Packers of feed, cement and boxed food stack bags, crates and whole layers on pallets at the end of their lines. The loads are too heavy for people. They need a floor-mounted, four-axis palletizing robot arm that serves conveyors and pallets all round it, keeps the load level throughout and turns it about the vertical.

The arm works two shifts a day in dusty halls and is hosed down. If power fails, the load must stay up. With the drives off, one person must be able to release any axis to free someone trapped. The servo drives stand in the customer's existing cabinet. The gripper needs 24 V at 2 A, six signal lines and compressed air. We plan to build 400 a year.

| Target | Value |
|---|---|
| Payload, gripper included | 180 kg |
| Reach, turning axis to tool axis | 3,150 mm |
| Vertical travel of the tool face, arm on a plinth | at least 2,600 mm |
| Working area | full circle, no dead sector |
| Half turn, full load at full reach | 3 s at most |
| Such cycles, there and back | 240 an hour |
| Load out of level | 0.5° at most |
| Repeatability | 0.5 mm |
| Mass | 2,000 kg at most |
| Foot on the floor | within 1,300 x 900 mm |
| Supply | 400 V, 3.2 kW mean |
| Protection | IP67 |
| Floor plate | eight M24 anchors on an 800 mm circle, in pairs 15° apart about the diagonals; two 35 mm guide sleeves |
| Tool face | ISO 9409-1-160-11-M12 |
| Production cost without cabinet | €30,000 |

## Design

**Where the weight of the drives goes**

The payload weighs 1.77 kN. At full reach it hangs 2.85 m from a shoulder set 300 mm ahead of the turning axis, which makes 5.0 kN m. With a motor and reducer at the elbow, about 120 kg at 1.28 m, the shoulder carries another 1.5 kN m. That is 6.5 kN m before the arms weigh anything.

So I put both arm drives on one line at the shoulder. One swings the lower arm. The other turns a 500 mm crank, and a rod as long as the lower arm moves the upper arm's tail. Each arm now keeps its own angle when the other moves, and the payload loads each drive only by its own arm: 1.77 × 1.28 = 2.3 kN m and 1.77 × 1.35 = 2.4 kN m.

The arms are 1,280 and 1,350 mm, with the wrist offset 260 mm. The rod's forks limit the arms to 20° to 160° between them. The best reach is therefore with the lower arm leaning 80° and the upper arm 10° below level: 300 + 1,261 + 1,329 + 260 = 3,150 mm. With the shoulder at 800 mm, the tool face travels from 2,295 mm above the foot to 685 mm below it.

**Keeping the load level**

A fifth motor at the wrist could hold the load level, but it adds mass at the far end, costs a drive and depends on control. Two more parallelograms do it passively. A rear rod runs from the frame to a triangle on the elbow, and an upper rod from there to the wrist.

A parallelogram loses its grip as it flattens, so I set each pair of pins square to the middle of its arm's range. At the ends the effective levers are still about 195 and 148 mm. If each rod's eye centres are within 0.05 mm, the rods' share of the error is 0.05/195 + 0.05/148 = 0.6 mrad. The eyes are therefore bored after they are welded into their tubes.

**Balancing the lower arm**

With arms, rods and payload, I estimate that axis 2 must hold 6.6 kN m. A 5.9 kW motor of 28 N m through 201:1 at 85% gives 4.8 kN m. A larger drive would break the commonality I want for cost. A gas cylinder would do, but it leaks and needs recharging.

I use two nested steel springs in a can beside the lower arm. At full lean they pull 11.8 kN on a 324 mm lever, or 3.8 kN m. The load left on axis 2 is worst part-way down, where I allow 3.65 kN m. At full lean the outer wire sees 8 × 6,840 × 164/(π × 16³) ≈ 700 MPa, or 790 with the curvature factor, so both springs are to be shot-peened. Their fatigue life over millions of strokes must be worked out before release. Each is under five coil diameters long and stands on square seats, so it doesn't buckle.

**The four drives**

Repeatability and shock loads point to cycloidal reducers, which I buy. Axes 1 to 3 use the same type of motor; axes 2 and 3 also use the same reducer, cover and pinion.

- Axes 2 and 3: 4.75 kN m rated, against about 3.65 and 3.15 kN m. At 130°/s the motor runs at 4,360 of its 4,500 rpm. Its 40 N m brake holds 40 × 201 = 8.0 kN m, over twice the load.
- Axis 1: the payload's inertia is 180 × 3.15² = 1,790 kg m². With arms, frame and geared rotor I estimate 4,000. At 9.8 kN m peak a half turn takes 3.14/2.27 + 2.27 × 4,000/9,800 = 2.3 s. The main bearings are rated for 24.5 kN m of tilting, and I estimate 14 kN m standing still; braking a descent adds to this, and is still to be worked out.
- Axis 4: 7 N m × 81 × 0.85 = 480 N m, directly above the tool.

A fixed stop on axis 1 would leave a dead sector. Mine is a pin that slides 72 mm each way at 300 mm radius, so the dog passes 180° and stops at 182°. The 50 mm pin is S355 and, at the grade's nominal 355 MPa, yields right through at 50³/6 × 355 = 7.4 kN m. It bends in a crash and is replaced. At full speed and reach, though, the arm's 4,000 × 2.27²/2 = 10.3 kJ would fold it by about 80°, and the dog may ride over it. Pin, dog and screws must be made stronger.

**Castings and pivots**

Welded box arms would need stress relief and the same boring afterwards. At 400 a year, sand casting gives hollow arms from affordable patterns, and that serves the cost aim. The shapes carry 1.5° of draft, 3 mm of stock on machined faces, and openings that hold the cores.

Base, frame, arms, crank, drive rod and triangle are ductile iron. Aluminium arms would be lighter, but at well under half the stiffness they would sag more, and the mass limit allows iron. The wrist housing is different. A kilogram there costs nearly 10 kg m² on axis 1, so it is A356-T6.

The lower arm stands between two cheeks. One side is bolted to the axis 2 reducer. The other rides on the crank's hub through a 280 x 350 mm ball bearing. Three bearings in line would fight, so the axis 3 reducer case has 0.6 mm of play in its cheek until it is tightened.

A through-shaft at the elbow would block the cables. I use two stub shafts of 42CrMo4 in taper bearings, with 73 mm free between the end caps. The wrist pivot is built the same way. Ground half shims under the shaft heads set the preload. Paired bores are finished in one pass, coaxial within 0.02 mm.

**Cables, water and hands**

Power, signals and air enter a tray at the rear of the foot and rise through a 100 mm sleeve in axis 1, where they hang loose and twist. The arm's harness plugs in on the deck, so it can be changed alone. It runs inside both arms, and its clamps there lie behind hand holes.

Sealing every passage would be costly. I seal the places that hold terminals, oil or bearings, and let the cable ways between them drain. Four brake-release buttons sit sunk in a guard on the frame. They are live only when the stop circuit allows it, with the drives off. They need the cabinet's 24 V, so in a power failure they free nobody, and an arm that they release sinks under up to 3.65 kN m, onto anyone beneath it. They are therefore for service, with the arm propped, and a label beside them says so.

Someone trapped is freed at the motors. With the main switch locked off, one person takes the plug out of a motor's cover and turns the end of its shaft through the closed brake. A 600 mm ratchet with a long 8 mm bit, which fits both plug and shaft, comes with the arm and hangs by the cell. Raising the lower arm takes 40 + 3,650/(201 × 0.85) = 61 N m, or about 100 N at the handle, and 136 N if the brake grips half as hard again. Two and a half turns lift the tool by 100 mm. The brake grips throughout, so the arm can't sink. Its hold is tested after such use. The model doesn't yet have the ratchet or the label.

**Assembly and service**

The axis 1 reducer is bolted to the frame on the bench, and the frame is lowered onto the base. Lower arm and crank go in together. The shoulder reducers follow from outside, each held to the lower arm or the crank by 21 M12 screws through the carrier, so a reducer comes out the way it went in. Then come covers, both arm motors, upper arm, drive rod, the axis 1 motor, wrist, levelling rods and balancer. Harnesses and covers are last. Gauge-pin holes set the zeros.

**Check against the brief**

- Payload: the arm drives hold it on my estimates, 3.65 and 3.15 against 4.75 kN m. The castings and joints are to be tested under load.
- Reach: met, 3,150 mm. Vertical travel: met, 2,980 mm.
- Full circle: met, ±180°.
- Half turn: 2.3 s by estimate, to be tested.
- 240 cycles an hour: with 3 s swings axis 1 speeds up or brakes all the way, and needs 5.6 kN m for 6 s in every 15 s, or 3.5 kN m in the mean square. The motor can give 4.6, but the reducer turns at 5.6 against 3.9 rated, which cuts its life in turns to about a third. That life must be worked out, a larger reducer fitted if it is too short, and the cycle tested. Swinging at peak torque every time at full reach would overload the drive.
- Level: about 0.1° over the pallets and 0.21° with both arms at an end, by estimate; to be tested.
- Repeatability: not shown. At full reach 0.5 mm is 0.55 arc minutes of axis 1, so I need the reducers' lost motion from their maker; to be tested.
- Mass: met. The design mass is 1,650 kg, but my sum of the links comes to about 1,740 kg, so the first arm must be weighed.
- Foot: met, 1,136 x 770 mm.
- Supply: at top speed the motors' own voltage is 370 V, which leaves 30 V of the 400 to drive current. Torque near top speed and the mean draw of 3.2 kW are to be calculated from the windings' data and the cycle, then tested.
- IP67: to be tested on the sealed spaces. The draining cable ways are not sealed, so the plug pairs on the deck rely on their own seals.
- Load held without power: met by estimate, as the brakes hold over twice the load on axes 2 and 3. Release by hand: met by estimate, as one person turns any axis through its brake with about 100 N on the ratchet, and without power; to be tested.
- Gripper supply, floor plate and tool face: met, with 24 V at 2 A, six signal lines and a 12 mm air hose; eight M24 anchors on 800 mm, in pairs 15° apart, and two 35 mm bores; eleven M12 threads and a pin hole on 160 mm.
- Cost: not costed, so the €30,000 is open until the parts are priced. Shared drives, sand castings and steel springs serve it.

I accept two more compromises. The two arm ranges can't be used independently to their ends, and the cell that keeps the turn counts needs changing after about four years.

design.py (build123d, millimetres) builds the pieces and their assembly, and ends with product, the parts list, where each made piece names the folder of its shop programs. Its other words: bodies: what moves as one, the first standing still; joins: how the copies of a body hold; joints: a tree, each at 0 in the pose drawn; stops: copies that meet at the end of a range; loops: pins that close a linkage; couples: gears, screws, belts and cables; followers: pushed along until they touch; springs: their two ends; order: each copy with the way it comes from, and how far; show: about six seconds of the product at work; stands: false if it is held, hung or bolted down; mounted: what a wall, door or bench holds; pushed: stays until it is moved on; yearly: how many are made in a year; spec: the ratings, loads, sizes and flows of such a product; drives: what moves each axis; tools: tool points with their payload; harnesses: wires and cables with their ends, holds and runs, cut to length; tolerances: datums, sizes and fits that matter, by piece. Part 1 of 5:

FILE: design.py
"""Four-axis palletizing robot, 180 kg at 3150 mm.

Each link is drawn with the robot at its zeros: X forward, Z up, +Y the side of axis 3 and the
levelling rods, -Y the side of axis 2 and the balancer. Round pieces are drawn about Z.
"""

import functools
import math
from collections import namedtuple

from build123d import *


# ---------------------------------------------------------------- axes
SHOULDER_X, SHOULDER_Z = 300, 800
LOWER_ARM, UPPER_ARM, CRANK = 1280, 1350, 500
TOOL_X, TOOL_Z = 260, -247  # tool flange, from the wrist pivot
REAR_X, REAR_Z = -410, 165  # pins of the rear levelling rod, from shoulder and elbow
FRONT_X, FRONT_Z = 350, 285  # pins of the upper levelling rod, from elbow and wrist pivot
BALANCER_X, BALANCER_Z = 20, 325  # lower pin of the balancer, from the shoulder
REAR_ROD_Y, UPPER_ROD_Y, BALANCER_Y = 360, 153, -278
ANGLE_2, ANGLE_3 = -12, -14
RANGE_1, RANGE_2, RANGE_3, RANGE_4 = (-180, 180), (-42, 85), (-20, 120), (-300, 300)

# ---------------------------------------------------------------- shop sizes
STOCK = 3  # machining stock on cast faces
DRAFT = 1.5
LEAD_IN = 0.8
EDGE_BREAK = 0.3  # the programs take it off the square edges that they cut
PLAY = 0.04  # slip fits, off the shaft
CONE_PLAY = 0.02  # off the stub shafts, which slide out of their bearings; the load stands still on these cones
SEAT_TIGHT = 0.04  # off the bores of outer rings that no cap or circlip holds
SHIM_T, SHIM_BLANK = 1.5, 2  # each pair of half shims is ground to the thickness that preloads its taper bearings
PITCH = {3: 0.5, 4: 0.7, 5: 0.8, 6: 1, 8: 1.25, 10: 1.5, 12: 1.75, 16: 2, 24: 3}
CLEAR = {3: 3.4, 4: 4.5, 5: 5.5, 6: 6.6, 8: 9, 10: 11, 12: 13.5, 16: 17.5, 24: 25}
FINE = 1.5  # pitch of lock nuts and oil plugs
CORD, GROOVE_W, GROOVE_DEPTH = 3, 4, 2.3  # O-rings in faces
O_RINGS = {"Drain": 18, "Sleeve": 123, "Output": 277, "Cover": 411, "Main motor": 153, "Wrist motor": 88, "Main motor cover": 172, "Wrist motor cover": 108}  # middle diameters
PILOT_GROOVES = {CORD: (GROOVE_W, GROOVE_DEPTH), 5: (6.6, 3.8)}  # width and depth round the reducers' pilots, by the cord
GAUGE_D = 10  # the fitter's pin that sets an axis to its zero
DOWEL_D, DOWEL_L = 10, 24

# ---------------------------------------------------------------- bought drives, inside
# Radii, and heights from the output face. bolts: circle radius, count, thread. gear: module, spur teeth, input teeth.
Reducer = namedtuple("Reducer", "hub plate disc length nose case flange flange_z bolts pin_circle pin pins throw crank journal cam gear gear_z hollow race groove_z cord")
SWING = Reducer(172, 50, 18, 120, 9, 212, 255, (57, 77), (237, 24, 12), 185, 5, 54, 2, 120, 17, 28, (2, 48, 72), (122, 138), 58, 197, 88, 5)
ARM = Reducer(145, 45, 24, 135, 10, 174, 197.5, (100, 128), (187, 24, 12), 154, 4.5, 50, 2, 90, 18, 30, (2, 72, 18), (137, 155), 30, 165, 90, 5)
HAND = Reducer(62, 20, 9, 58, 4, 77.5, 94.5, (18, 32), (86, 12, 8), 68, 2.5, 40, 1, 36, 7, 12, (1, 48, 24), (60, 70), 14, 72, 38, CORD)
PILOT_RINGS = {"Axis 1 case": (421, SWING.cord), "Shoulder case": (345, ARM.cord), "Wrist case": (153, HAND.cord)}  # middle diameter, cord
CASE_RIM, THROUGH_SEAT = 150, 122  # of a shoulder reducer: the rim that centres the cover, and the seats of the screws through its carrier
# Heights from the flange face. socket: bore and depth for the pinion's shank. key: width, height, length, and depth in the shank, to DIN 6885. bearing, seal: outside, width.
Motor = namedtuple("Motor", "side length cover flange spigot circle thread shaft stub socket key centre_screw rotor stator stack bearing seal")
MAIN_MOTOR = Motor(190, 195, 40, 18, 180, 215, 12, 40, 40, (25, 60), (8, 7, 50, 4), 10, 110, 168, (42, 128), (68, 15), (62, 7))
WRIST_MOTOR = Motor(124, 150, 28, 12, 110, 145, 8, 25, 14, (16, 34), (5, 5, 28, 3), 5, 66, 108, (34, 96), (47, 12), (35, 6))
CENTRE_MODULE, CENTRE_TEETH, SWING_PINION_TEETH = 3, 126, 24
CENTRE_RATIO = -1 - SWING.pins * SWING.gear[1] / SWING.gear[2]  # turns of the centre gear in the frame, for one of axis 1
MOTOR_1_X, MOTOR_1_Y = -135, -180
MOTOR_RECESS = 4.1  # for a spigot 4 long

# ---------------------------------------------------------------- cable clamps
Clamp = namedtuple("Clamp", "length height pitch lanes")  # lanes: where each harness lies in it, and its diameter there
TRUNK = Clamp(100, 38, 84, {"Air": (25, 12), "Power": (0, 26), "Signal": (-25, 11)})
BRANCH = Clamp(80, 28, 64, {"Air": (12, 12), "Arm": (-12, 12)})

# ---------------------------------------------------------------- base
FOOT_HALF, FOOT_UNDER, FOOT_TOP, FOOT_WALL = 385, 2, 85, 13
FOOT = [(436, 0, 700), (365, 250, 120), (230, FOOT_HALF, 60), (-420, FOOT_HALF, 25), (-420, -FOOT_HALF, 25), (230, -FOOT_HALF, 60), (365, -250, 120)]
TRAY_REAR, TRAY_HEEL, TRAY_BULKHEAD, TRAY_FRONT, TRAY_NOSE = -731, -655, -625, -400, -330
TRAY_TOP, TRAY_LEDGE, TRAY_HALF, TRAY_EDGE = 212, 188, 360, 8
ANCHOR_R, ANCHOR_SEAT, ANCHOR_STUB = 400, 80, 3
NECK_TOP, SWING_Z, NECK_UNDER = 210, 205, 180
TRAY_OPENING = (-599, -427, -332, 332)  # under the cover
SOCKET_Z, AIR_Y, POWER_SOCKET_Y, SIGNAL_SOCKET_Y, TOOL_SOCKET_Y = 92, 104, 15, -72, -116
STOP_R, STOP_PAD, STOP_TRAVEL, STOP_POST, KEEPER = 300, 188, 72, (172, 272), (60, 250, 20)
STOP_PIN_D, STOP_PIN_H, STOP_FOOT_D, STOP_FOOT_H, STOP_SLEEVE = 50, 112, 80, 22, (80, 68)
BASE_CLAMP, EARTH, TRANSIT_Z, TRANSIT_D, TRAY_WALL = (-472, 0, 48), (-490, 160, 36), 67, 80, 21
SWING_ZERO, SWING_PORT, SWING_DRAIN = (366, 27), (0, -150), (0, -192, 192)  # gauge pin hole, oil port and drain plug of axis 1
BOTTOM_Z = 8  # seat of the bottom plate

# ---------------------------------------------------------------- frame
RING_Z, RING_R, RIB_R, RIBS = SWING_Z + SWING.flange_z[1], 272, 297, 24
DECK_UNDER, DECK_TOP, DECK_SEAT = 370, 432, 440
CHEEK_R, CHEEK_IN, CHEEK_CREASE, CHEEK_OUT = 268, 195, 266, 312
CHEEK_BORE, COVER_R, COVER_BOLT_R, COVER_SEAT = 400, 229, 216, 12
OUTPUT_Y, MOTOR_Y = 150, 360  # faces of the shoulder reducers and motors
WING_Y, FORKLIFT_X, FORKLIFT_Z = 385, 95, 397
SLOT_Z, SLOT_PITCH, SLOT_R = 520, 56, 31  # cables of motor 3
CABLE_HOLE, CABLE_HOLE_R = (88, 602), 29  # cables of motors 1 and 2
BOX_X, BOX_Z, BOX_L, BOX_H, BOX_FLOOR = 238, 498, 330, 104, 214  # pocket for the boards
BOARD_X, BOARD_L, BOARD_W, BOARD_CORNER, BOARD_HOLES = 140, 110, 86, 2, (96, 68)
BUSHINGS, BUSHING_D = [(338, 522), (338, 476)], 36  # power, signal
FRAME_CLAMP, SHOULDER_CLAMP = (118, 0, 465), (360, -20, 535)
SLEEVE_D = 110
CASE_FLOAT = 0.6  # round the case of axis 3, which the crank bearing centres
DOG_L, DOG_FOOT, DOG_NOSE, DOG_ROOT = 66, (110, 35), (40, 40), 4  # width and height of its sunk foot and of its nose

# ---------------------------------------------------------------- stops of axes 2 and 3
LUG_ANGLE_2, LUG_ANGLE_3, OVERRUN = 35, 0, 2
LUG_T, LUG_R, ZERO_R = 60, 302, 282
BUFFER_R, BUFFER_Y, BUFFER_L, BUFFER_W, BUFFER_H, BUFFER_PLATE, BUFFER_PITCH = 270, 172, 60, 40, 50, 5, 32
FOLD, FOLD_SEAT, FOLD_Y = 70, -38, 55  # axis 3 turns so far each way against axis 2; then a fork of the drive rod meets buffers on the lower arm's back

# ---------------------------------------------------------------- arms
# Lower arm: height, rear face, front face, half width, front bevel
LOWER_ROWS = [(0, -35, 192, 149, 62), (200, -35, 224, 150, 78), (560, -33, 204, 150, 76), (920, -32, 152, 148, 58), (1130, -46, 104, 145, 40), (1280, -60, 60, 141, 24)]
LOWER_ROOM = [(-40, -23, 168, 82, 30), (200, -23, 211, 84, 30), (390, -22, 208, 136, 68), (560, -21, 192, 138, 69), (920, -20, 140, 135, 51),
              (1040, -26, 112, 104, 36), *[(z, -20, 70, 56, 24) for z in (1100, 1200)]]  # its neck leaves a thick collar under the fork, which takes the arm's twist
LEG_R, LEG_IN, LEG_OUT, SKIRT_R, SKIRT_Y, WEB_Y, BOLT_SEAT_Y = 200, 86, 124, 238, 188, 156, 120
DRIVEN_LEG_IN = 104
FORK_IN, FORK_OUT, FORK_R = 88, 140, 68
ARM_HALF, ARM_WALL, ARM_GAP = 82, 10, 38
# Upper arm: the circles that its side outline wraps; a negative radius is a hollow
UPPER_SIDE = [(-CRANK, 0, 68), (-255, -85, -175), (0, 0, 72), (230, -112, -175), (400, -525, -600), (UPPER_ARM, 0, 58), (-20, -1180, 1500), (-100, 175, 150)]
NOSE_NECK = (1080, 48, 56)  # from here the walls thicken toward the cable opening in the nose, as the belly does round that of the elbow
UPPER_ROOM = [(-392, 96, 39), (-248, -82, -186), (0, 0, 54), (230, -112, -193), (400, -525, -610), NOSE_NECK, (1215, 24, 42), NOSE_NECK, (-20, -1180, 1490), (-100, 175, 140)]
WINDOW = [(440, 173, 33), (620, 141, 33)]
LOWER_CLAMPS = [(36, -10, 360), (36, -10, 920)]  # on webs across the arm, each behind a hand hole
UPPER_CLAMPS, UPPER_CLAMP_Y = [(300, 186), (1030, 56)], -6  # likewise
UPPER_SLOPE = 10
ROD_SEAT_Y, ROD_GAP, ROD_EYE_R, ROD_EYE_HALF = 68, 35, 60, 28

# ---------------------------------------------------------------- pivots: bore, outside, width
ELBOW_BEARING, SMALL_BEARING = (50, 90, 24.75), (40, 68, 19)
ROD_BEARING, EYE_BEARING = (40, 80, 28), (30, 62, 25)
CRANK_BEARING, GEAR_BEARING = (280, 350, 33), (130, 165, 18)
ELBOW_SEAT, WRIST_SEAT, ROD_SEAT, PIN_SEAT, PIN_L = 60, 50, 50, 32, 32
BEARING_Y, SEAL_W, END_CAP_Y = 48, 8, 36.5
Circlip = namedtuple("Circlip", "thick groove inside")
CIRCLIPS = {68: Circlip(2.5, 71, 61), 80: Circlip(2.5, 83.5, 73), 90: Circlip(3, 93.5, 83)}  # DIN 472, by their bores; drawn at their mean width
ELBOW_SCREW_R, PIN_SCREW_R, EYE_SCREW_R, HUB_SCREW_R = 42, 35, 38.5, 45
EYE_R, EYE_HALF, EYE_NECK, EYE_STAND = 47, 21, 85, 25  # EYE_STAND: from an eye's middle to the face that carries its pin
TUBE_D, TUBE_WALL, SPIGOT_L = 42.4, 4, 22
HUB_R, HUB_IN, HUB_OUT, HUB_SEATS = 56, 161, 342, (198, 305)

# ---------------------------------------------------------------- wrist, from its pivot
HAND_Z, WRIST_DECK, WRIST_R = -207, -115, 99
HAND_LUG_Y = 104
HAND_ZERO_Z, HAND_GAUGE_D = -212, 6
AIR_OUTLET, TOOL_OUTLET, OUTLET_SCREWS = (108, 24), (108, -22), [(180, -40), (180, 40)]
PLATE_IN, PLATE_OUT, EAR_OUT = 88, 125, 136
WRIST_EAR = [(0, 0, 52), (178, -122, 35), (268, -130, 27), (190, 70, -135)]
BRIDGE_X, BRIDGE_TOP = 150, WRIST_DECK - 6
SADDLE_IN, SADDLE_R, SADDLE_SWING = 66, 63, (45, 194)  # inner faces of the saddle; its room round the arm's nose, and the ways in which that opens
TIE_HEEL, TIE_REAR_Z, TIE_X, TIE_Z = (33, -68, -12), -26, 74, -69  # the tie's round rear edge, and its top from under the pivot to its front

# ---------------------------------------------------------------- balancer, from its upper pin
CAN_D, CAN_BORE, CAN_TOP, CAN_BOTTOM = 203, 190, 62, 720
PISTON_ROD_D, PISTON_ROD_L, PISTON_T, END_T = 60, 720, 14, 20
SEAT_STEP, GUIDE_L = 8, 180  # the steps that centre the springs' ends, and the guide within the inner spring, which the piston clears through the buffer's stroke
# Together they pull 2.8 kN with the arm upright, and 11.8 kN (3.8 kN m) at full lean, with 700 MPa in both wires.
# They are under 5 coil diameters long, so that neither buckles between square seats. sunk: how far each seat lies beyond the inner spring's.
Spring = namedtuple("Spring", "wire outside coils free hand sunk")
SPRINGS = {"Outer": Spring(16, 180, 10, 700, "right", SEAT_STEP), "Inner": Spring(13, 136, 12, 610, "left", 0)}
OUTER_SPIGOT, INNER_SPIGOT = (spring.outside - 2 * spring.wire - 2 for spring in SPRINGS.values())


# ================================================================ sketches and bodies
def polar(r, angle):
    return r * math.cos(math.radians(angle)), r * math.sin(math.radians(angle))


def circle_of(r, count, start=0, about=(0, 0)):
    return [(about[0] + u, about[1] + v) for u, v in (polar(r, start + 360 * k / count) for k in range(count))]


def grid(length, width, about=(0, 0)):
    return [(about[0] + i * length / 2, about[1] + j * width / 2) for i, j in ((-1, -1), (1, -1), (1, 1), (-1, 1))]


def at_z(points, z):
    return [(x, y, z) for x, y in points]


def at_y(points, y):
    return [(x, y, z) for x, z in points]


def belt(wheels, inset=0):
    """The outline that a belt takes anticlockwise round circles (x, y, r); it passes inside those with a negative r."""
    wheels = [(Vector(x, y), r - inset) for x, y, r in wheels]
    ways = [math.degrees(math.atan2((b - a).Y, (b - a).X) - math.acos((r - s) / (b - a).length)) for (a, r), (b, s) in zip(wheels, wheels[1:] + wheels[:1])]
    edges = []
    for k, (centre, r) in enumerate(wheels):
        turn = (ways[k] - ways[k - 1]) % 360 - (360 if r < 0 else 0)
        arc = [centre + Vector(polar(r, ways[k - 1] + turn * share)) for share in (0, 0.5, 1)]
        following, s = wheels[(k + 1) % len(wheels)]
        edges += [Edge.make_three_point_arc(*arc), Edge.make_line(arc[2], following + Vector(polar(s, ways[k])))]
    return Face(Wire(edges))


def corners(points):
    """The circles that round the corners (x, y, r) of an anticlockwise polygon."""
    wheels = []
    for k, (x, y, r) in enumerate(points):
        back, on = ((Vector(p[:2]) - Vector(x, y)).normalized() for p in (points[k - 1], points[(k + 1) % len(points)]))
        centre = Vector(x, y) + (back + on).normalized() * (r / math.sin(math.acos(back.dot(on)) / 2))
        wheels.append((centre.X, centre.Y, math.copysign(r, on.cross(back).Z)))
    return wheels


def oblong(x0, x1, y0, y1, r):
    return corners([(x0, y0, r), (x1, y0, r), (x1, y1, r), (x0, y1, r)])


def plate(wheels, start, end, edge=0, draft=DRAFT, inset=0, along="Z"):
    """An outline extruded from start to end along an axis, with draft and a rounded far edge. Along Y it is drawn in X and Z, along X in Y and Z."""
    plane, way = {"X": (Plane.YZ, 1), "Y": (Plane.XZ, -1), "Z": (Plane.XY, 1)}[along]
    with BuildPart() as body:
        extrude(belt(wheels, inset), abs(end - start), dir=(0, 0, 1), taper=draft)
        if edge:
            fillet(body.faces().sort_by(Axis.Z)[-1].edges(), edge)
    solid = body.solid() if way * (end - start) > 0 else body.solid().mirror(Plane.XY)
    return plane.offset(way * start) * solid


def slab(wheels, start, end, edge=0, draft=DRAFT, inset=0, along="Y"):
    """The same, with draft both ways from its middle and both edges rounded."""
    middle = (start + end) / 2
    return plate(wheels, middle, start, edge, draft, inset, along) + plate(wheels, middle, end, edge, draft, inset, along)


def turned(profile):
    """A solid about Z through the points (r, z); a third number rounds that corner."""
    with BuildPart() as body:
        with BuildSketch(Plane.XZ) as section:
            with BuildLine():
                Polyline(*[p[:2] for p in profile], close=True)
            make_face()
            for p in profile:
                if len(p) == 3:
                    fillet(section.vertices().sort_by_distance((*p[:2], 0))[0], p[2])
        revolve(axis=Axis.Z)
    return body.solid()


def ring(inner, outer, z0, z1):
    return turned([(inner, z0), (outer, z0), (outer, z1), (inner, z1)])


WAYS = {"+X": (1, 0, 0), "-X": (-1, 0, 0), "+Y": (0, 1, 0), "-Y": (0, -1, 0), "+Z": (0, 0, 1), "-Z": (0, 0, -1)}


def facing(way, at=(0, 0, 0)):
    """The place whose Z points that way; its X stays X, or is Y."""
    return Plane(at, x_dir=(0, 1, 0) if "X" in way else (1, 0, 0), z_dir=WAYS[way]).location


def boss(way, at, r, height, edge=3):
    """A drafted round boss whose top lies at `at`."""
    return facing(way, at) * turned([(0, -height), (r + height * math.tan(math.radians(DRAFT)), -height), (r, 0, edge), (0, 0)])


def block(x0, x1, y0, y1, z0, z1):
    return Solid.make_box(x1 - x0, y1 - y0, z1 - z0, Plane((x0, y0, z0)))


# ================================================================ machined features
# A piece's features are listed by the side that they are cut from. Points lie on the face where a feature begins.
Land = namedtuple("Land", "points d inner", defaults=[0])  # round flat face
Flat = namedtuple("Flat", "points length width depth r rim", defaults=[0, 11, 0])  # oblong flat face or pocket; rim: its width round a hollow
Bore = namedtuple("Bore", "points d depth cored fit lead", defaults=[0, True, True])  # cored: the hole that is there before; lead: a fit's lead-in
Paired = namedtuple("Paired", "points d depth span last")  # one of two bores that are finished in line, in one pass over their span, once the last is roughed
Funnel = namedtuple("Funnel", "points d depth")  # leads an O-ring into a bore
Spigot = namedtuple("Spigot", "points d depth outside")
Groove = namedtuple("Groove", "points d")  # for an O-ring; d is its middle
Recess = namedtuple("Recess", "points d depth width bore")  # for a circlip
Spotface = namedtuple("Spotface", "points d")
Drilled = namedtuple("Drilled", "points d depth")
Reamed = namedtuple("Reamed", "points d depth")
Tapped = namedtuple("Tapped", "points d depth pitch", defaults=[0])
HEADROOM = 16  # what a flat face clears above itself
POINT = math.tan(math.radians(20))  # of a 140 degree drill
FUNNEL_ANGLE = 20


def tap_drill(cut):
    """Diameter and depth of the hole under a thread."""
    pitch = cut.pitch or PITCH[cut.d]
    return round(cut.d - pitch, 2), cut.depth + 3 * pitch


def removed(cut):
    """The metal that one feature takes away."""
    if isinstance(cut, Flat):
        return plate(oblong(-cut.length / 2, cut.length / 2, -cut.width / 2, cut.width / 2, cut.r), -cut.depth, HEADROOM, draft=0)
    r = cut.d / 2
    if isinstance(cut, Land):
        return ring(cut.inner / 2, r, 0, HEADROOM)
    if isinstance(cut, Spotface):
        return ring(0, r, 0, HEADROOM)
    if isinstance(cut, Groove):
        return ring(r - GROOVE_W / 2, r + GROOVE_W / 2, -GROOVE_DEPTH, 0)
    if isinstance(cut, Recess):
        return ring(0, r, -cut.depth, cut.width - cut.depth)
    if isinstance(cut, Spigot):
        return turned([(r - LEAD_IN, 0), (r, -LEAD_IN), (r, -cut.depth), (cut.outside / 2, -cut.depth), (cut.outside / 2, 0)])
    if isinstance(cut, Funnel):
        return turned([(0, 0), (0, -cut.depth), (r, -cut.depth), (r + cut.depth * math.tan(math.radians(FUNNEL_ANGLE)), 0)])
    if isinstance(cut, (Bore, Paired)):
        mouth = [(r, -LEAD_IN), (r + LEAD_IN, 0)] if isinstance(cut, Paired) or cut.fit and cut.lead else [(r, 0)]
        return turned([(0, 0), (0, -cut.depth), (r, -cut.depth), *mouth])
    if isinstance(cut, Drilled):
        return turned([(0, 1), (0, -cut.depth - r * POINT), (r, -cut.depth), (r, 1)])
    d, deep = tap_drill(cut) if isinstance(cut, Tapped) else (cut.d - 0.3, cut.depth + 2)
    return turned([(0, 1), (0, -deep - d / 2 * POINT), (d / 2, -deep), (d / 2, -cut.depth), (r, -cut.depth), (r, 1)])


def machine(cuts):
    """Cuts the listed features out of the part that is being built."""
    tools = [(way, cut.points, removed(cut)) for way, features in cuts.items() for cut in features]
    add([facing(way, p) * tool for way, points, tool in tools for p in points], mode=Mode.SUBTRACT)


def pin_seat(way, at, land, grip):
    """The seat of a link pin, and the hole for the screw that holds it; grip: from the seat's face to the screw's head."""
    floor = tuple(Vector(at) - Vector(WAYS[way]) * (PIN_L + 1))
    return [Land([at], land), Bore([at], PIN_SEAT, PIN_L + 1), Drilled([floor], CLEAR[8], grip - PIN_L + 2)]


def paired(at, side, outer, inner, d, last=1):
    """The bore in one of two ears that reach from inner to outer on each side of the middle plane. Both are finished from the side that is cut last."""
    return Paired(at_y([at], side * outer), d, outer - inner + 1, 2 * outer, side == last)


def case_bore(unit, at, depth, cored, play=0):
    """The bore for a reducer's pilot, with a mouth wider than the O-ring on it."""
    return [Bore([at], 2 * unit.case + play, depth, cored, lead=False), Funnel([at], 2 * unit.case + play, unit.cord)]


def casting(body, hollows, cuts):
    """A finished casting: its outer body, less what the cores leave hollow, less what is machined."""
    with BuildPart() as piece:
        add(body)
        if hollows:
            add(list(hollows), mode=Mode.SUBTRACT)
        machine(cuts)
    return piece.part


# ================================================================ base
ANCHORS = [polar(ANCHOR_R, diagonal + side) for diagonal in (45, 135, 225, 315) for side in (-7.5, 7.5)]
SWING_BOLTS, SWING_DOWEL = circle_of(150, 18), [polar(120, 60)]
BOTTOM_SCREWS = [*circle_of(206, 4, 45), (-370, 72), (-370, -72)]
TRAY_SCREWS = [*[(x, 115 * k) for x in (-614, -413) for k in range(-3, 4)], (-513, -345), (-513, 345)]
KEEPERS = [(side * (STOP_PIN_D + 1 + KEEPER[0]) / 2 - STOP_R, 0) for side in (-1, 1)]  # a rail each side of the stop pin holds its foot down, and leaves it room to bend
KEEPER_HOLES = [(0, 50 * k - 75) for k in range(4)]
KEEPER_SCREWS = [(x, y) for x, _ in KEEPERS for _, y in KEEPER_HOLES]
PLATE_SCREWS = [(y, z) for y in (-150, -50, 50, 150) for z in (-54, 54)]  # about the middle of the connector plate
CONE_TAPS = [[(x, side * y, z) for side in (-1, 1)] for x, y, z in ((-63, 250, 105), (300, 66, 95))]


def clamp_screws(size, at=(0, 0, 0)):
    return [(at[0], at[1] + side * size.pitch / 2, at[2]) for side in (-1, 1)]


def tray_rear(z):
    return TRAY_HEEL + (TRAY_REAR - TRAY_HEEL) * z / TRAY_TOP


def tray_side(side, x, z):
    """A point on a drafted side of the tray."""
    return x, side * math.ceil(FOOT_HALF - 3 - (z - FOOT_UNDER) * math.tan(math.radians(DRAFT))), z


@functools.cache
def base_body():
    side = corners([(tray_rear(-30), -30, 10), (TRAY_NOSE + 6, -30, 10), (TRAY_NOSE, TRAY_TOP - 6, 40), (TRAY_REAR, TRAY_TOP, 10)])
    with BuildPart() as body:
        add(plate(side, 0, FOOT_HALF, draft=0, along="Y"))  # tray
        add(plate(oblong(-800, 0, 3 - FOOT_HALF, FOOT_HALF - 3, 10), FOOT_UNDER, 260), mode=Mode.INTERSECT)
        fillet([e for e in body.edges() if (e @ 0.5).Y > TRAY_HALF and (e @ 0.5).Z > FOOT_UNDER + 1], TRAY_EDGE)
        mirror(about=Plane.XZ)
        add(plate(oblong(TRAY_FRONT - 2, 0, 15 - TRAY_HALF, TRAY_HALF - 15, 16), 260, 72), mode=Mode.SUBTRACT)
        add(plate(oblong(-700, TRAY_FRONT + 20, -TRAY_HALF, TRAY_HALF, 10), TRAY_TOP + 2, TRAY_LEDGE + STOCK, inset=-0.6), mode=Mode.SUBTRACT)  # recess of the cover
        add(plate(corners(FOOT), FOOT_UNDER, FOOT_TOP, 10))
        add([boss("-Z", (x, y, -STOCK), 27, 8, 1) for x, y in ANCHORS])  # it stands on eight pads
        add(turned([(0, 70), (372, 70), (372, FOOT_TOP - 2), (224, 116, 16), (219, 166, 14), (199, 178, 10), (190, NECK_TOP + STOCK), (0, NECK_TOP + STOCK)]))  # neck
        add(plate(oblong(TRAY_FRONT - 20, -STOP_R + STOP_POST[0] / 2 + 3, -STOP_POST[1] / 2 - 3, STOP_POST[1] / 2 + 3, 12), 70, STOP_PAD + STOCK))  # post of the stop pin, over the cable tunnel
        add(plate(oblong(-STOP_R, -160, -STOP_POST[1] / 2 + 8, STOP_POST[1] / 2 - 8, 12), 70, 174, 6))  # web from there to the neck
        add(plate(oblong(285, 388, -46, 46, 10), 70, 104, 4, draft=8))  # zeroing pad
        for diagonal in (45, 135, 225, 315):  # a recess round each pair of anchors
            add(plate([(*polar(388, diagonal + side), 44) for side in (-9, 9)], 100, ANCHOR_SEAT + 1.5, draft=15), mode=Mode.SUBTRACT)
    return body.part


@functools.cache
def base_hollows():
    """The underside and the tray's room, which have their draft along Z, and the bay of the sockets, which has it along X"""
    with BuildPart() as under:
        add(plate(corners(FOOT), -40, FOOT_TOP - FOOT_WALL, 6, inset=FOOT_WALL + 1))
        add(plate(oblong(-500, TRAY_FRONT + 2, -420, 420, 10), 90, -50), mode=Mode.SUBTRACT)
        for a, b in zip(ANCHORS[::2], ANCHORS[1::2]):
            add(plate([(*a, 34), (*b, 34)], 90, -STOCK), mode=Mode.SUBTRACT)
        add(boss("-Z", (0, 0, BOTTOM_Z), 216, 80, 1), mode=Mode.SUBTRACT)
        add([Rot(Z=angle) * plate(oblong(200, 420, -7, 7, 4), 90, 14) for angle in (0, 45, 90, 135, 225, 270, 315)], mode=Mode.SUBTRACT)  # ribs
        add(plate(oblong(TRAY_FRONT - 20, -170, -84, 84, 10), 90, BOTTOM_Z), mode=Mode.SUBTRACT)
        add(turned([(0, -20), (198, -20), (194, 140, 20), (176, 160), (174, NECK_UNDER - STOCK, 5), (66, NECK_UNDER - STOCK), (64, 260), (0, 260)]))
        add(plate(oblong(TRAY_FRONT - 2, -150, -65, 65, 14), -20, 140, 8))  # cable tunnel
        add([plate(oblong(TRAY_FRONT + 6, -228, y - 17, y + 17, 12), 60, 140, 6) for y in (-104, 104)])  # pockets beside it
    with BuildPart() as room:
        outline = oblong(TRAY_BULKHEAD + 20, TRAY_FRONT - TRAY_WALL, 10 - TRAY_HALF, TRAY_HALF - 10, 22)
        add([plate(outline, TRANSIT_Z, 12, 8), plate(outline, TRANSIT_Z, TRAY_LEDGE - 24, 3)])
        add(plate(oblong(*TRAY_OPENING, 22), 160, 260))
        add(plate(oblong(BASE_CLAMP[0] - 14, BASE_CLAMP[0] + 14, -TRUNK.length / 2 - 4, TRUNK.length / 2 + 4, 8), 0, BASE_CLAMP[2] + STOCK), mode=Mode.SUBTRACT)
        add(boss("+Z", Vector(EARTH) + (0, 0, STOCK), 13, 36, 2), mode=Mode.SUBTRACT)
        window = [(-142, SOCKET_Z - 43, 16), (142, SOCKET_Z - 43, 16), (140, SOCKET_Z + 43, 16), (-140, SOCKET_Z + 43, 16)]
        add(plate(corners(window), -590, -690, along="X"))
        add(facing("-X", (TRAY_FRONT, 0, TRANSIT_Z)) * ring(0, TRANSIT_D / 2, -5, TRAY_WALL + 5))
    return under.part, room.part, plate(oblong(-TRAY_HALF, TRAY_HALF, 9, 177, 19), -760, TRAY_BULKHEAD, 6, along="X")


BASE_CUTS = {
    "-Z": [Land(at_z(ANCHORS, 0), 60),
           Bore(at_z(ANCHORS, 0), 30, ANCHOR_SEAT / 2 + 1, fit=False),
           Bore(at_z(ANCHORS[::4], 0), 35, 12, 30),  # for the two guide sleeves of the foundation plate, DIN 179 A 26 x 35
           Land([(0, 0, NECK_UNDER)], 332, 268),
           Drilled(at_z(SWING_BOLTS, NECK_UNDER), CLEAR[16], SWING_Z - NECK_UNDER + 2),
           Tapped(at_z(BOTTOM_SCREWS, BOTTOM_Z), 6, 14)],
    "+Z": [Land([(0, 0, NECK_TOP)], 400, 110),
           Bore([(0, 0, NECK_TOP)], 2 * SWING.hub, NECK_TOP - SWING_Z, 132),
           Reamed(at_z(SWING_DOWEL, SWING_Z), DOWEL_D, DOWEL_L / 2),
           Land(at_z(ANCHORS, ANCHOR_SEAT), 60),
           Bore(at_z(ANCHORS, ANCHOR_SEAT), 30, ANCHOR_SEAT / 2 + 1, fit=False),
           Drilled([(*SWING_PORT, SWING_Z)], 10, SWING_Z - SWING_DRAIN[2] - 1),
           Groove([(*SWING_PORT, SWING_Z)], O_RINGS["Drain"]),
           Flat([(342, 0, 101)], 104, 100),
           Reamed([(*SWING_ZERO, 101)], GAUGE_D, 18),
           *[cut for pair in CONE_TAPS for cut in (Spotface(pair, 18), Tapped(pair, 8, 14))],
           Flat([(-STOP_R - 5, 0, STOP_PAD)], STOP_POST[0] + 18, STOP_POST[1] + 8),
           Flat([(-STOP_R, 0, STOP_PAD)], STOP_FOOT_D + 0.4, STOP_FOOT_D + 2 * STOP_TRAVEL, STOP_FOOT_H + 0.3),
           Tapped(at_z(KEEPER_SCREWS, STOP_PAD), 16, 29),
           Flat([(-543, 0, TRAY_LEDGE)], 308, 2 * TRAY_HALF - 4, rim=39),
           Flat([(x, 0, TRAY_LEDGE) for x in (-631, -442)], 104, 2 * TRAY_HALF - 40),
           Tapped(at_z(TRAY_SCREWS, TRAY_LEDGE), 6, 14),
           Flat([BASE_CLAMP], 40, TRUNK.length + 20),
           Land([EARTH], 36),
           Tapped(clamp_screws(TRUNK, BASE_CLAMP), 6, 15),
           Tapped([EARTH], 6, 15)],
    "-Y": [Spotface([SWING_DRAIN], 24), Tapped([SWING_DRAIN], 16, 15, FINE), Drilled([SWING_DRAIN], 12, 49)],
}
BASE_HOLES = {
    "-X": [Tapped([(TRAY_BULKHEAD, y, SOCKET_Z + z) for y, z in PLATE_SCREWS], 6, 13)],
    "+X": [Drilled([(408, 0, 14)], 8, 7)],
    **{way: [Drilled([tray_side(side, -366, 166)], 25, 40),  # lifting eye
             Drilled([(-20, side * FOOT_HALF, 56)], 14, 24),
             Drilled([(-20, side * FOOT_HALF, 14)], 8, 7),
             Tapped([tray_side(side, -525, 132), tray_side(side, -615, 64)], 8, 14)] for way, side in (("+Y", 1), ("-Y", -1))},
}


def make_base():
    with BuildPart() as base:
        add(casting(base_body(), base_hollows(), BASE_CUTS))
        machine(BASE_HOLES)
    return base.part


# ================================================================ frame
SHOULDER = (SHOULDER_X, SHOULDER_Z)
ANCHOR_PIN = (SHOULDER_X + REAR_X, REAR_ROD_Y - EYE_STAND, SHOULDER_Z + REAR_Z)
BALANCER_PIN = (SHOULDER_X + BALANCER_X, BALANCER_Y + EYE_STAND, SHOULDER_Z + BALANCER_Z)
ANCHOR_GRIP, BALANCER_GRIP = 53, 55
MOTOR_1 = (MOTOR_1_X, MOTOR_1_Y, DECK_SEAT)
SLEEVE_SCREWS, HOOD_SCREWS = circle_of(72, 4, 45), circle_of(72, 2, 90)
DOG_HOLES = grid(32, 76)
DOG_SCREWS = [(STOP_R + x, y) for x, y in DOG_HOLES]
BRACKET_SCREWS = [(SHOULDER_CLAMP[0] + 26, SHOULDER_CLAMP[1] + side * 25) for side in (-1, 1)]
BOX_SCREWS = [(BOX_X + x, BOX_Z + z) for x in (-150, 0, 150) for z in (-BOX_H / 2 - 9, BOX_H / 2 + 9)]
BOARD_POSTS = grid(*BOARD_HOLES, (BOARD_X, BOX_Z))
BATTERY, BATTERY_PITCH = (280, BOX_Z), 66
BATTERY_SCREWS = [(BATTERY[0], BATTERY[1] + side * BATTERY_PITCH / 2) for side in (-1, 1)]
SWING_FILL, SWING_LEVEL = (-170, 115, DECK_SEAT), (0, 5 - WING_Y, 396)  # the fill hole also vents
GEAR_BEARING_Z, GEAR_FLOAT, GEAR_ROOF = 379, 0.5, 408  # the roof is thick enough to feed the bosses on the deck
# Ribs in each cheek's ring groove brace the reducer's seat, and feed it and the lugs on the rim as they freeze
SEAT_RIB_T, SEAT_RIB_Y, SEAT_RIBS = 32, 210, {1: (-25, 35, 90, 170), -1: (-25, 55, 150, 195)}
EAR_ROOM, EAR_ROOM_Y = corners([(-72, 862, 12), (40, 722, 12), (76, 722, 12), (76, 800, 20), (94, 905, 20), (200, 1026, 10), (-36, 1012, 12), (-36, 930, 30)]), (264, 292)  # the rod's ear is cored from that groove
UNDER_DECK = corners([(432, -258, 20), (432, 258, 20), (190, 258, 14), (338, 90, 120), (338, -90, 120), (190, -258, 14)])  # pocket
DECK_ROOM = corners([(-100, -272, 20), (-100, 264, 20), (-200, 266, 46), (-318, 0, 306), (-200, -274, 18)])  # the gear room's core also hollows the deck's rear rim
RING_PADS = (15, 30, 45, 60, -15, -30, -45, -60)  # seats for further stops of axis 1
BRACKET_PAD, CHEEK_TAP = (377, -10, DECK_SEAT), (435, CHEEK_OUT + 3, 592)
SPARE_GLAND = (80, CHEEK_OUT + 1, 612)  # a stopped outlet of the cable passage, for the user's equipment


def case_bolts(unit, about=(0, 0)):
    return circle_of(unit.bolts[0], unit.bolts[1], 180 / unit.bolts[1], about)


def motor_bolts(motor, about=(0, 0)):
    return circle_of(motor.circle / 2, 4, 45, about)


def motor_seat(kind, motor, at, cored):
    """The recess for a motor's spigot, with an O-ring in its floor."""
    return [Bore([at], motor.spigot, MOTOR_RECESS, cored), Groove([(*at[:2], at[2] - MOTOR_RECESS)], O_RINGS[f"{kind} motor"])]


def stop_point(angle, r, beyond):
    """A point r out along a stop lug that leans forward by angle, and `beyond` ahead of its middle."""
    out, ahead = polar(r, 90 - angle), polar(beyond, -angle)
    return SHOULDER_X + out[0] + ahead[0], SHOULDER_Z + out[1] + ahead[1]


def zero_boss(side):
    """Where the gauge pin goes through a cheek, into the stop lug of the link beside it."""
    x, z = stop_point(LUG_ANGLE_3 if side > 0 else LUG_ANGLE_2, ZERO_R, 0)
    return x, side * (CHEEK_IN + 30), z


def cheek(wheels, side):
    with BuildPart() as body:
        add(plate(wheels, side * CHEEK_CREASE, side * CHEEK_IN, 6, draft=0, along="Y"))
        add(plate(wheels, side * CHEEK_CREASE, side * (CHEEK_OUT - 2), 10, draft=33, along="Y"))
        fillet([e for e in body.edges() if all(abs((e @ t).Y - side * CHEEK_CREASE) < 0.01 for t in (0, 1))], 22)
    return body.part


@functools.cache
def frame_body():
    heel = [(70, DECK_UNDER + 46, 45), (420, DECK_UNDER + 46, 45), (*SHOULDER, CHEEK_R)]
    deck = [(452, -270, 30), (452, 270, 30), (-215, 290, 70), (-345, 0, 330), (-215, -300, 40)]
    reach = LUG_T / 2 + BUFFER_H
    front = LUG_ANGLE_2 + RANGE_2[1] + OVERRUN
    buttress = corners([(372, 400, 8), (446, 400, 8), (*stop_point(front, LUG_R, reach), 5), (*stop_point(front, SKIRT_R - 2, reach), 5), (390, 545, 60)])
    with BuildPart() as body:
        add(plate(corners(deck), DECK_UNDER, DECK_TOP, 14))
        add(plate(corners([(-200, -250, 10), (-150, -WING_Y, 14), (150, -WING_Y, 14), (250, -250, 10), (250, 250, 10), (150, WING_Y, 14), (-150, WING_Y, 14), (-200, 250, 10)]), DECK_UNDER, 424, 6))  # fork-lift pads
        add(cheek([*heel, (ANCHOR_PIN[0], ANCHOR_PIN[2], 72), (-125, 620, -150)], 1))
        add(cheek(heel, -1))
        add(plate(corners([(-220, 660, 10), (24, 660, 10), (24, 860, 200), (140, 1100, 10), (-220, 1100, 10)]), 150, 250, 8, draft=0, along="Y"), mode=Mode.SUBTRACT)  # the rod's ear is thinner
        add(boss("+Y", Vector(ANCHOR_PIN) + (0, STOCK, 0), 39, 60))
        add(boss("+Y", Vector(ANCHOR_PIN) - (0, ANCHOR_GRIP, 0), 44, 40, 12), mode=Mode.SUBTRACT)
        add(slab([(BALANCER_PIN[0], BALANCER_PIN[2], 40), (168, 1026, 12), (405, 1040, 12)], BALANCER_PIN[1] - STOCK, BALANCER_PIN[1] + BALANCER_GRIP, 6))
        for side, way, rear in ((1, "+Y", LUG_ANGLE_3 + RANGE_3[0] - OVERRUN), (-1, "-Y", LUG_ANGLE_2 + RANGE_2[0] - OVERRUN)):
            add(boss(way, (SHOULDER_X, side * (CHEEK_OUT + STOCK), SHOULDER_Z), COVER_R + 2, 20, 2))
            add(plate(buttress, side * 215, side * 150, 2.5, draft=0, along="Y"))
            pad = corners([(*stop_point(rear, r, -beyond), 5) for r, beyond in ((SKIRT_R - 2, reach), (LUG_R, reach), (LUG_R - 16, reach + 30), (188, reach + 105))])
            add(plate(pad, side * 235, side * 155, 3, draft=0, along="Y"))
            x, y, z = zero_boss(side)
            add(plate([(x, z, 13), (*stop_point(LUG_ANGLE_3 if side > 0 else LUG_ANGLE_2, CHEEK_R - 8, 0), 18)], side * CHEEK_IN, y, 3, draft=0, along="Y"))
        add([boss("+Y", CHEEK_TAP, 12, 10, 2), boss("+Y", Vector(SPARE_GLAND) + (0, STOCK, 0), 15, 14, 2)])
        add(plate(oblong(BOX_X - 184, BOX_X + 184, BOX_Z - 70, BOX_Z + 69, 16), -CHEEK_CREASE, -CHEEK_OUT - STOCK, 2, draft=0, along="Y"))
        add(turned([(0, RING_Z - STOCK), (RING_R - 7, RING_Z - STOCK), (RING_R, DECK_UNDER + 5), (0, DECK_UNDER + 5)]))
        rib, wide_rib = (plate(oblong(240, RIB_R + 2, -half, half, 8), DECK_UNDER + 5, RING_Z - STOCK, draft=2.5) for half in (13, 25))
        add([Rot(Z=angle) * (wide_rib if angle in RING_PADS else rib) for angle in range(-180, 180, 360 // RIBS)])
        add(plate(oblong(240, STOP_R + 36, -69, 69, 8), DECK_UNDER + 5, RING_Z - STOCK))  # seat of the stop dog
        add(plate(oblong(-52, 52, -335, 335, 8), DECK_UNDER + 5, RING_Z - STOCK))  # under the fork-lift pads
        add([plate(oblong(-37, 37, y - 25, y + 25, 12), RING_Z - STOCK - 1, DECK_UNDER - 4, 6) for y in (-294, 294)], mode=Mode.SUBTRACT)
        add(boss("-Z", (MOTOR_1_X, MOTOR_1_Y, 322), 62, 53, 10))
        add(plate(oblong(MOTOR_1_X - 100, MOTOR_1_X + 100, MOTOR_1_Y - 100, MOTOR_1_Y + 100, 26), DECK_UNDER, DECK_SEAT + STOCK, 2))
        add(boss("+Z", (0, 0, DECK_SEAT + STOCK), 86, 20, 2))
        add(boss("+Z", Vector(SWING_FILL) + (0, 0, STOCK), 18, 20, 2))
        for (x, y, z), length, width in ((FRAME_CLAMP, 32, TRUNK.length + 12), (BRACKET_PAD, 52, 108)):
            add(plate(oblong(x - length / 2, x + length / 2, y - width / 2, y + width / 2, 8), DECK_TOP - 5, z + STOCK, 2))
    return body.part


@functools.cache
def frame_hollows():
    with BuildPart() as gears:
        add(turned([(0, 240), (SWING.case - STOCK, 240), (SWING.case - STOCK, 300), (SWING.case + 4, 304), (SWING.case + 5, 321), (SWING.case + 8, 325), (247, 334), (252, 341),
                    (252, GEAR_ROOF - 8), (244, GEAR_ROOF), (103, GEAR_ROOF), (98, GEAR_ROOF - 5), (96, GEAR_BEARING_Z), (79, GEAR_BEARING_Z), (79, 394), (73, 394), (72, 409), (69, 412), (52, 412), (52, 480), (0, 480)]))
        add(Pos(MOTOR_1_X, MOTOR_1_Y) * turned([(0, 338), (47, 338, 6), (47, 480), (0, 480)]))
        add([slab(oblong(-140, 165, y - 90, y + 90, 30), 384, 409, 6, along="Z") for y in (-242, 242)])
        add(slab(oblong(225, 310, -20, 20, 12), 340, 409, along="Z"))  # above the seat of the stop dog
        add(slab(DECK_ROOM, 386, GEAR_ROOF - 1, 6, along="Z"))
        for x, y in motor_bolts(MAIN_MOTOR, MOTOR_1):  # bosses keep the motor's screws out of the oil
            add(Pos(x, y) * Rot(Z=math.degrees(math.atan2(y, x))) * plate([(-24, 0, 15), (24, 0, 15)], 420, 404, 3), mode=Mode.SUBTRACT)
    with BuildPart() as pocket:
        add(plate(UNDER_DECK, 330, 416, 10))
        add(plate([(*SWING_ZERO, 14), (330, SWING_ZERO[1], 14)], 420, DECK_UNDER + 2, 3), mode=Mode.SUBTRACT)  # guides the gauge pin
    with BuildPart() as passage:
        add(plate(oblong(60, 360, 448, 548, 24), 170, 294, 10, along="Y"))
        add(plate([(SHOULDER_X + side * SLOT_PITCH / 2, SLOT_Z, SLOT_R) for side in (-1, 1)], 250, 350, draft=0, along="Y"))
        add(slab(corners([(48, 530, 8), (150, 530, 8), (150, 622, 20), (48, 770, 8)]), 209, 276, 6))
    with BuildPart() as box:
        add(plate(oblong(BOX_X - BOX_L / 2, BOX_X + BOX_L / 2, BOX_Z - BOX_H / 2, BOX_Z + BOX_H / 2, 10), -350, -BOX_FLOOR, 4, draft=0, along="Y"))
        add([boss("-Y", p, 9, 2 * STOCK, 1) for p in at_y(BOARD_POSTS, -BOX_FLOOR - STOCK)], mode=Mode.SUBTRACT)
    hollows = [gears.part, pocket.part, passage.part, box.part, facing("-Y", (CABLE_HOLE[0], 0, CABLE_HOLE[1])) * ring(0, CABLE_HOLE_R, 170, 350)]
    for side, way, rear in ((1, "+Y", 374), (-1, "-Y", 424)):
        axis = facing(way, (SHOULDER_X, 0, SHOULDER_Z))
        seat = OUTPUT_Y + ARM.flange_z[0] + STOCK
        with BuildPart() as room:
            add(axis * ring(0, ARM.case - STOCK, 170, seat))
            add(axis * turned([(160, 175), (248, 175), (248, 265), (241, 272), (222, 272), (215, 265), (209, 199), (205, CHEEK_IN), (160, CHEEK_IN)]))
            add(block(0, 600, -400, 400, 500, 562), mode=Mode.SUBTRACT)
            rib = plate(oblong(200, 260, -SEAT_RIB_T / 2 - 1, SEAT_RIB_T / 2 + 1, 4), side * 280, side * SEAT_RIB_Y, 3, along="Y")
            add([Pos(SHOULDER_X, 0, SHOULDER_Z) * Rot(Y=-angle) * rib for angle in SEAT_RIBS[side]], mode=Mode.SUBTRACT)
            if side > 0:
                add(slab(EAR_ROOM, *EAR_ROOM_Y, 6))
        hollows += [room.part, axis * ring(0, CHEEK_BORE / 2 - STOCK, seat, 350),
                    plate(oblong(side * 258 - 24, side * 258 + 24, 835, 893, 14), 590, 528, 6, draft=0, along="X"),  # lifting pocket
                    slab(corners([(rear, 448, 8), (458, 448, 8), (535, 715, 8), (460, 635, 60), (rear, 430 + 0.4 * rear, 8)]), side * 209, side * 272, 6)]
    return tuple(hollows)


def cheek_cuts(side):
    seat = OUTPUT_Y + ARM.flange_z[0]
    return [Land(at_y([SHOULDER], side * CHEEK_OUT), 2 * COVER_R + 10, CHEEK_BORE - 14),
            Land(at_y([SHOULDER], side * seat), CHEEK_BORE - 10, 2 * ARM.case - 14),
            Bore(at_y([SHOULDER], side * CHEEK_OUT), CHEEK_BORE, CHEEK_OUT - seat, CHEEK_BORE - 2 * STOCK, False),
            *case_bore(ARM, (SHOULDER_X, side * seat, SHOULDER_Z), seat - CHEEK_IN + 1, 2 * (ARM.case - STOCK), CASE_FLOAT if side > 0 else 0),
            Tapped(at_y(case_bolts(ARM, SHOULDER), side * seat), 12, 26),
            Tapped(at_y(circle_of(COVER_BOLT_R, 12, 15, SHOULDER), side * CHEEK_OUT), 10, 21),
            Reamed([zero_boss(side)], GAUGE_D, 32)]

FRAME_CUTS = {
    "-Z": [Land([(0, 0, RING_Z)], 680, 400),
           *case_bore(SWING, (0, 0, RING_Z), 22, 2 * (SWING.case - STOCK)),
           Bore([(0, 0, GEAR_BEARING_Z)], GEAR_BEARING[1] + PLAY, GEAR_FLOAT + GEAR_BEARING[2], 144),
           Bore([(0, 0, GEAR_BEARING_Z + GEAR_FLOAT + GEAR_BEARING[2])], 152, 3, 144, False),
           Tapped(at_z(case_bolts(SWING), RING_Z), 12, 24),
           Flat([(STOP_R + 3, 0, RING_Z)], DOG_L + 30, DOG_FOOT[0] + 0.1, DOG_FOOT[1]),
           Tapped(at_z(DOG_SCREWS, RING_Z + DOG_FOOT[1]), 16, 36)],
    "+Z": [Flat([MOTOR_1], 204, 204),
           *motor_seat("Main", MAIN_MOTOR, MOTOR_1, 94),
           Tapped(at_z(motor_bolts(MAIN_MOTOR, MOTOR_1), DECK_SEAT), 12, 20),
           Land([(0, 0, DECK_SEAT)], 180, 96),
           Bore([(0, 0, DECK_SEAT)], SLEEVE_D, 30, 104),
           Groove([(0, 0, DECK_SEAT)], O_RINGS["Sleeve"]),
           Tapped(at_z(SLEEVE_SCREWS + HOOD_SCREWS, DECK_SEAT), 6, 14),
           Land([SWING_FILL], 42),
           Tapped([SWING_FILL], 16, DECK_SEAT - GEAR_ROOF + 4, FINE),
           Flat([FRAME_CLAMP], 40, TRUNK.length + 20),
           Flat([BRACKET_PAD], 60, 116),
           Tapped(clamp_screws(TRUNK, FRAME_CLAMP), 6, 15),
           Tapped(at_z(BRACKET_SCREWS, DECK_SEAT), 6, 15),
           Reamed([(*SWING_ZERO, DECK_SEAT)], GAUGE_D, DECK_SEAT - DECK_UNDER)],
    "+Y": [*cheek_cuts(1),
           *pin_seat("+Y", ANCHOR_PIN, 86, ANCHOR_GRIP),
           Tapped([CHEEK_TAP], 10, 18),
           Land([SPARE_GLAND], 36), Tapped([SPARE_GLAND], 16, 15, FINE), Drilled([SPARE_GLAND], 12, 40)],
    "-Y": [*cheek_cuts(-1),
           *pin_seat("-Y", BALANCER_PIN, 104, BALANCER_GRIP),
           Flat([(BOX_X, -CHEEK_OUT, BOX_Z)], 374, 144, rim=28),
           Tapped(at_y(BOX_SCREWS, -CHEEK_OUT), 6, 14),
           Spotface(at_y(BOARD_POSTS, -BOX_FLOOR), 10),  # these set the gap between the brake buttons and their caps
           Tapped(at_y(BOARD_POSTS + BATTERY_SCREWS, -BOX_FLOOR), 4, 10),
           Bore(at_y(BUSHINGS, -BOX_FLOOR), BUSHING_D, BOX_FLOOR - CHEEK_IN + 1, fit=False),
           Spotface([SWING_LEVEL], 24), Tapped([SWING_LEVEL], 16, 15, FINE), Drilled([SWING_LEVEL], 12, 52)],
}
RING_HOLES = [((*polar(RIB_R, a), 312), (*polar(-1, a), 0)) for a in RING_PADS]
FORKLIFT_HOLES = {way: [Tapped([(x, side * WING_Y, FORKLIFT_Z) for x in (-FORKLIFT_X, FORKLIFT_X)], 16, 30)] for way, side in (("+Y", 1), ("-Y", -1))}
RING_TAP = Tapped([], 12, 22)


def make_frame():
    with BuildPart() as frame:
        add(casting(frame_body(), frame_hollows(), FRAME_CUTS))
        machine(FORKLIFT_HOLES)
        add([Plane(at, z_dir=-Vector(along)) * removed(RING_TAP) for at, along in RING_HOLES], mode=Mode.SUBTRACT)
    return frame.part


# ---------------------------------------------------------------- gearbox cover: Z from its seat on the cheek
COVER_H, COVER_SKIRT = MOTOR_Y - CHEEK_OUT, 20  # the skirt centres it, and so the motor, on the reducer itself
COVER_BOLTS = circle_of(COVER_BOLT_R, 12, 15)
COVER_PLUGS, PLUG_SEAT = [(0, 168), (0, -168)], 21  # the rear rod passes over the upper plug when axis 2 runs into its buffer


@functools.cache
def gearbox_cover_body():
    with BuildPart() as body:
        add(turned([(44, 8), (120, 8), (168, 3, 6), (ARM.case - STOCK, -COVER_SKIRT - STOCK), (184, -COVER_SKIRT - STOCK), (186, -STOCK, 3), (COVER_R, -STOCK),
                    (COVER_R - 1, 19, 5), (196, 19, 20), (129, 29, 8), (127, COVER_H + STOCK), (46, COVER_H + STOCK)]))
        for x, y in COVER_PLUGS:
            add(boss("+Z", (x, y, PLUG_SEAT + STOCK), 17, 12, 2))
    return body.part


GEARBOX_COVER_CUTS = {
    "-Z": [Land([(0, 0, -COVER_SKIRT)], 380, 330),
           Bore([(0, 0, -COVER_SKIRT)], 2 * ARM.case, OUTPUT_Y + CASE_RIM + 1 - CHEEK_OUT + COVER_SKIRT, 2 * (ARM.case - STOCK - 2)),
           Land([(0, 0, 0)], 2 * COVER_R + 1, 384),
           Groove([(0, 0, 0)], O_RINGS["Cover"]),
           Drilled(at_z(COVER_BOLTS, 0), CLEAR[10], 22)],
    "+Z": [Land([(0, 0, COVER_H)], 264, 84),
           *motor_seat("Main", MAIN_MOTOR, (0, 0, COVER_H), 90),
           Tapped(at_z(motor_bolts(MAIN_MOTOR), COVER_H), 12, 24),
           Spotface(at_z(COVER_BOLTS, COVER_SEAT), 32),
           Land(at_z(COVER_PLUGS, PLUG_SEAT), 28),
           Tapped(at_z(COVER_PLUGS, PLUG_SEAT), 16, 25, FINE)],
}


def make_gearbox_cover():
    return casting(gearbox_cover_body(), [], GEARBOX_COVER_CUTS)


# ================================================================ lower arm: origin on the shoulder
# Three clusters of screws come through the reducer's carrier, between its spur gears
OUTPUT_POSTS = (60, 180, 300)
OUTPUT_BOLTS = [polar(r, post + a) for post in OUTPUT_POSTS for r, fan in ((122, (-15, -5, 5, 15)), (102, (-6, 6)), (83, (0,))) for a in fan]
OUTPUT_DOWEL = [(128, 0)]
ELBOW = (0, LOWER_ARM)
BUFFER_TAP, BUFFER_SCREWS = Tapped([], 6, 14), [(0, side * BUFFER_PITCH / 2) for side in (-1, 1)]
FOLD_RISE = round(polar(CRANK, FOLD + OVERRUN)[1])
FOLD_PADS = [(FOLD_SEAT, 0, z) for z in (FOLD_RISE, LOWER_ARM - FOLD_RISE)]
FOLD_BUFFERS = [(x, side * FOLD_Y, z) for x, _, z in FOLD_PADS for side in (-1, 1)]


def arm_section(z, rear, front, half, bevel):
    """Six sides, with a ridge in front and behind where the mould parts."""
    one = [(front - 4, half - bevel, 22), (front - 4 - bevel, half, 22), (rear + 5, half, 18)]
    points = [(front, 0, 60), *one, (rear, 0, 60), *[(x, -y, r) for x, y, r in reversed(one)]]
    return Pos(Z=z) * belt(corners(points))


def stop_lug(angle, side):
    return Rot(Y=angle) * plate(oblong(-LUG_T / 2, LUG_T / 2, SKIRT_R - 30, LUG_R, 6), side * 134, side * (SKIRT_Y + 2), 3, draft=0, along="Y")


def buffer_seats(angle, side):
    return [Rot(Y=angle) * facing(way, (x, side * BUFFER_Y, BUFFER_R)) for way, x in (("+X", LUG_T / 2), ("-X", -LUG_T / 2))]


def buffer_holes(angle, side):
    return [seat * Pos(x, y) for seat in buffer_seats(angle, side) for x, y in BUFFER_SCREWS]


def skirt_room(way, r=SKIRT_R - 16):
    return facing(way) * turned([(0, WEB_Y), (r, WEB_Y, 8), (r + 2, SKIRT_Y + 10), (0, SKIRT_Y + 10)])


def output_cuts(side, lug):
    """The seat of a shoulder reducer's carrier, and the hole for the gauge pin."""
    return [Bore([(0, side * WEB_Y, 0)], 2 * ARM.hub, WEB_Y - OUTPUT_Y),
            Groove([(0, side * OUTPUT_Y, 0)], O_RINGS["Output"]),
            Tapped(at_y(OUTPUT_BOLTS, side * OUTPUT_Y), 12, 39),
            Reamed(at_y(OUTPUT_DOWEL, side * OUTPUT_Y), DOWEL_D, DOWEL_L / 2),
            Reamed(at_y([polar(ZERO_R, 90 - lug)], side * (SKIRT_Y + 2)), GAUGE_D, 18)]
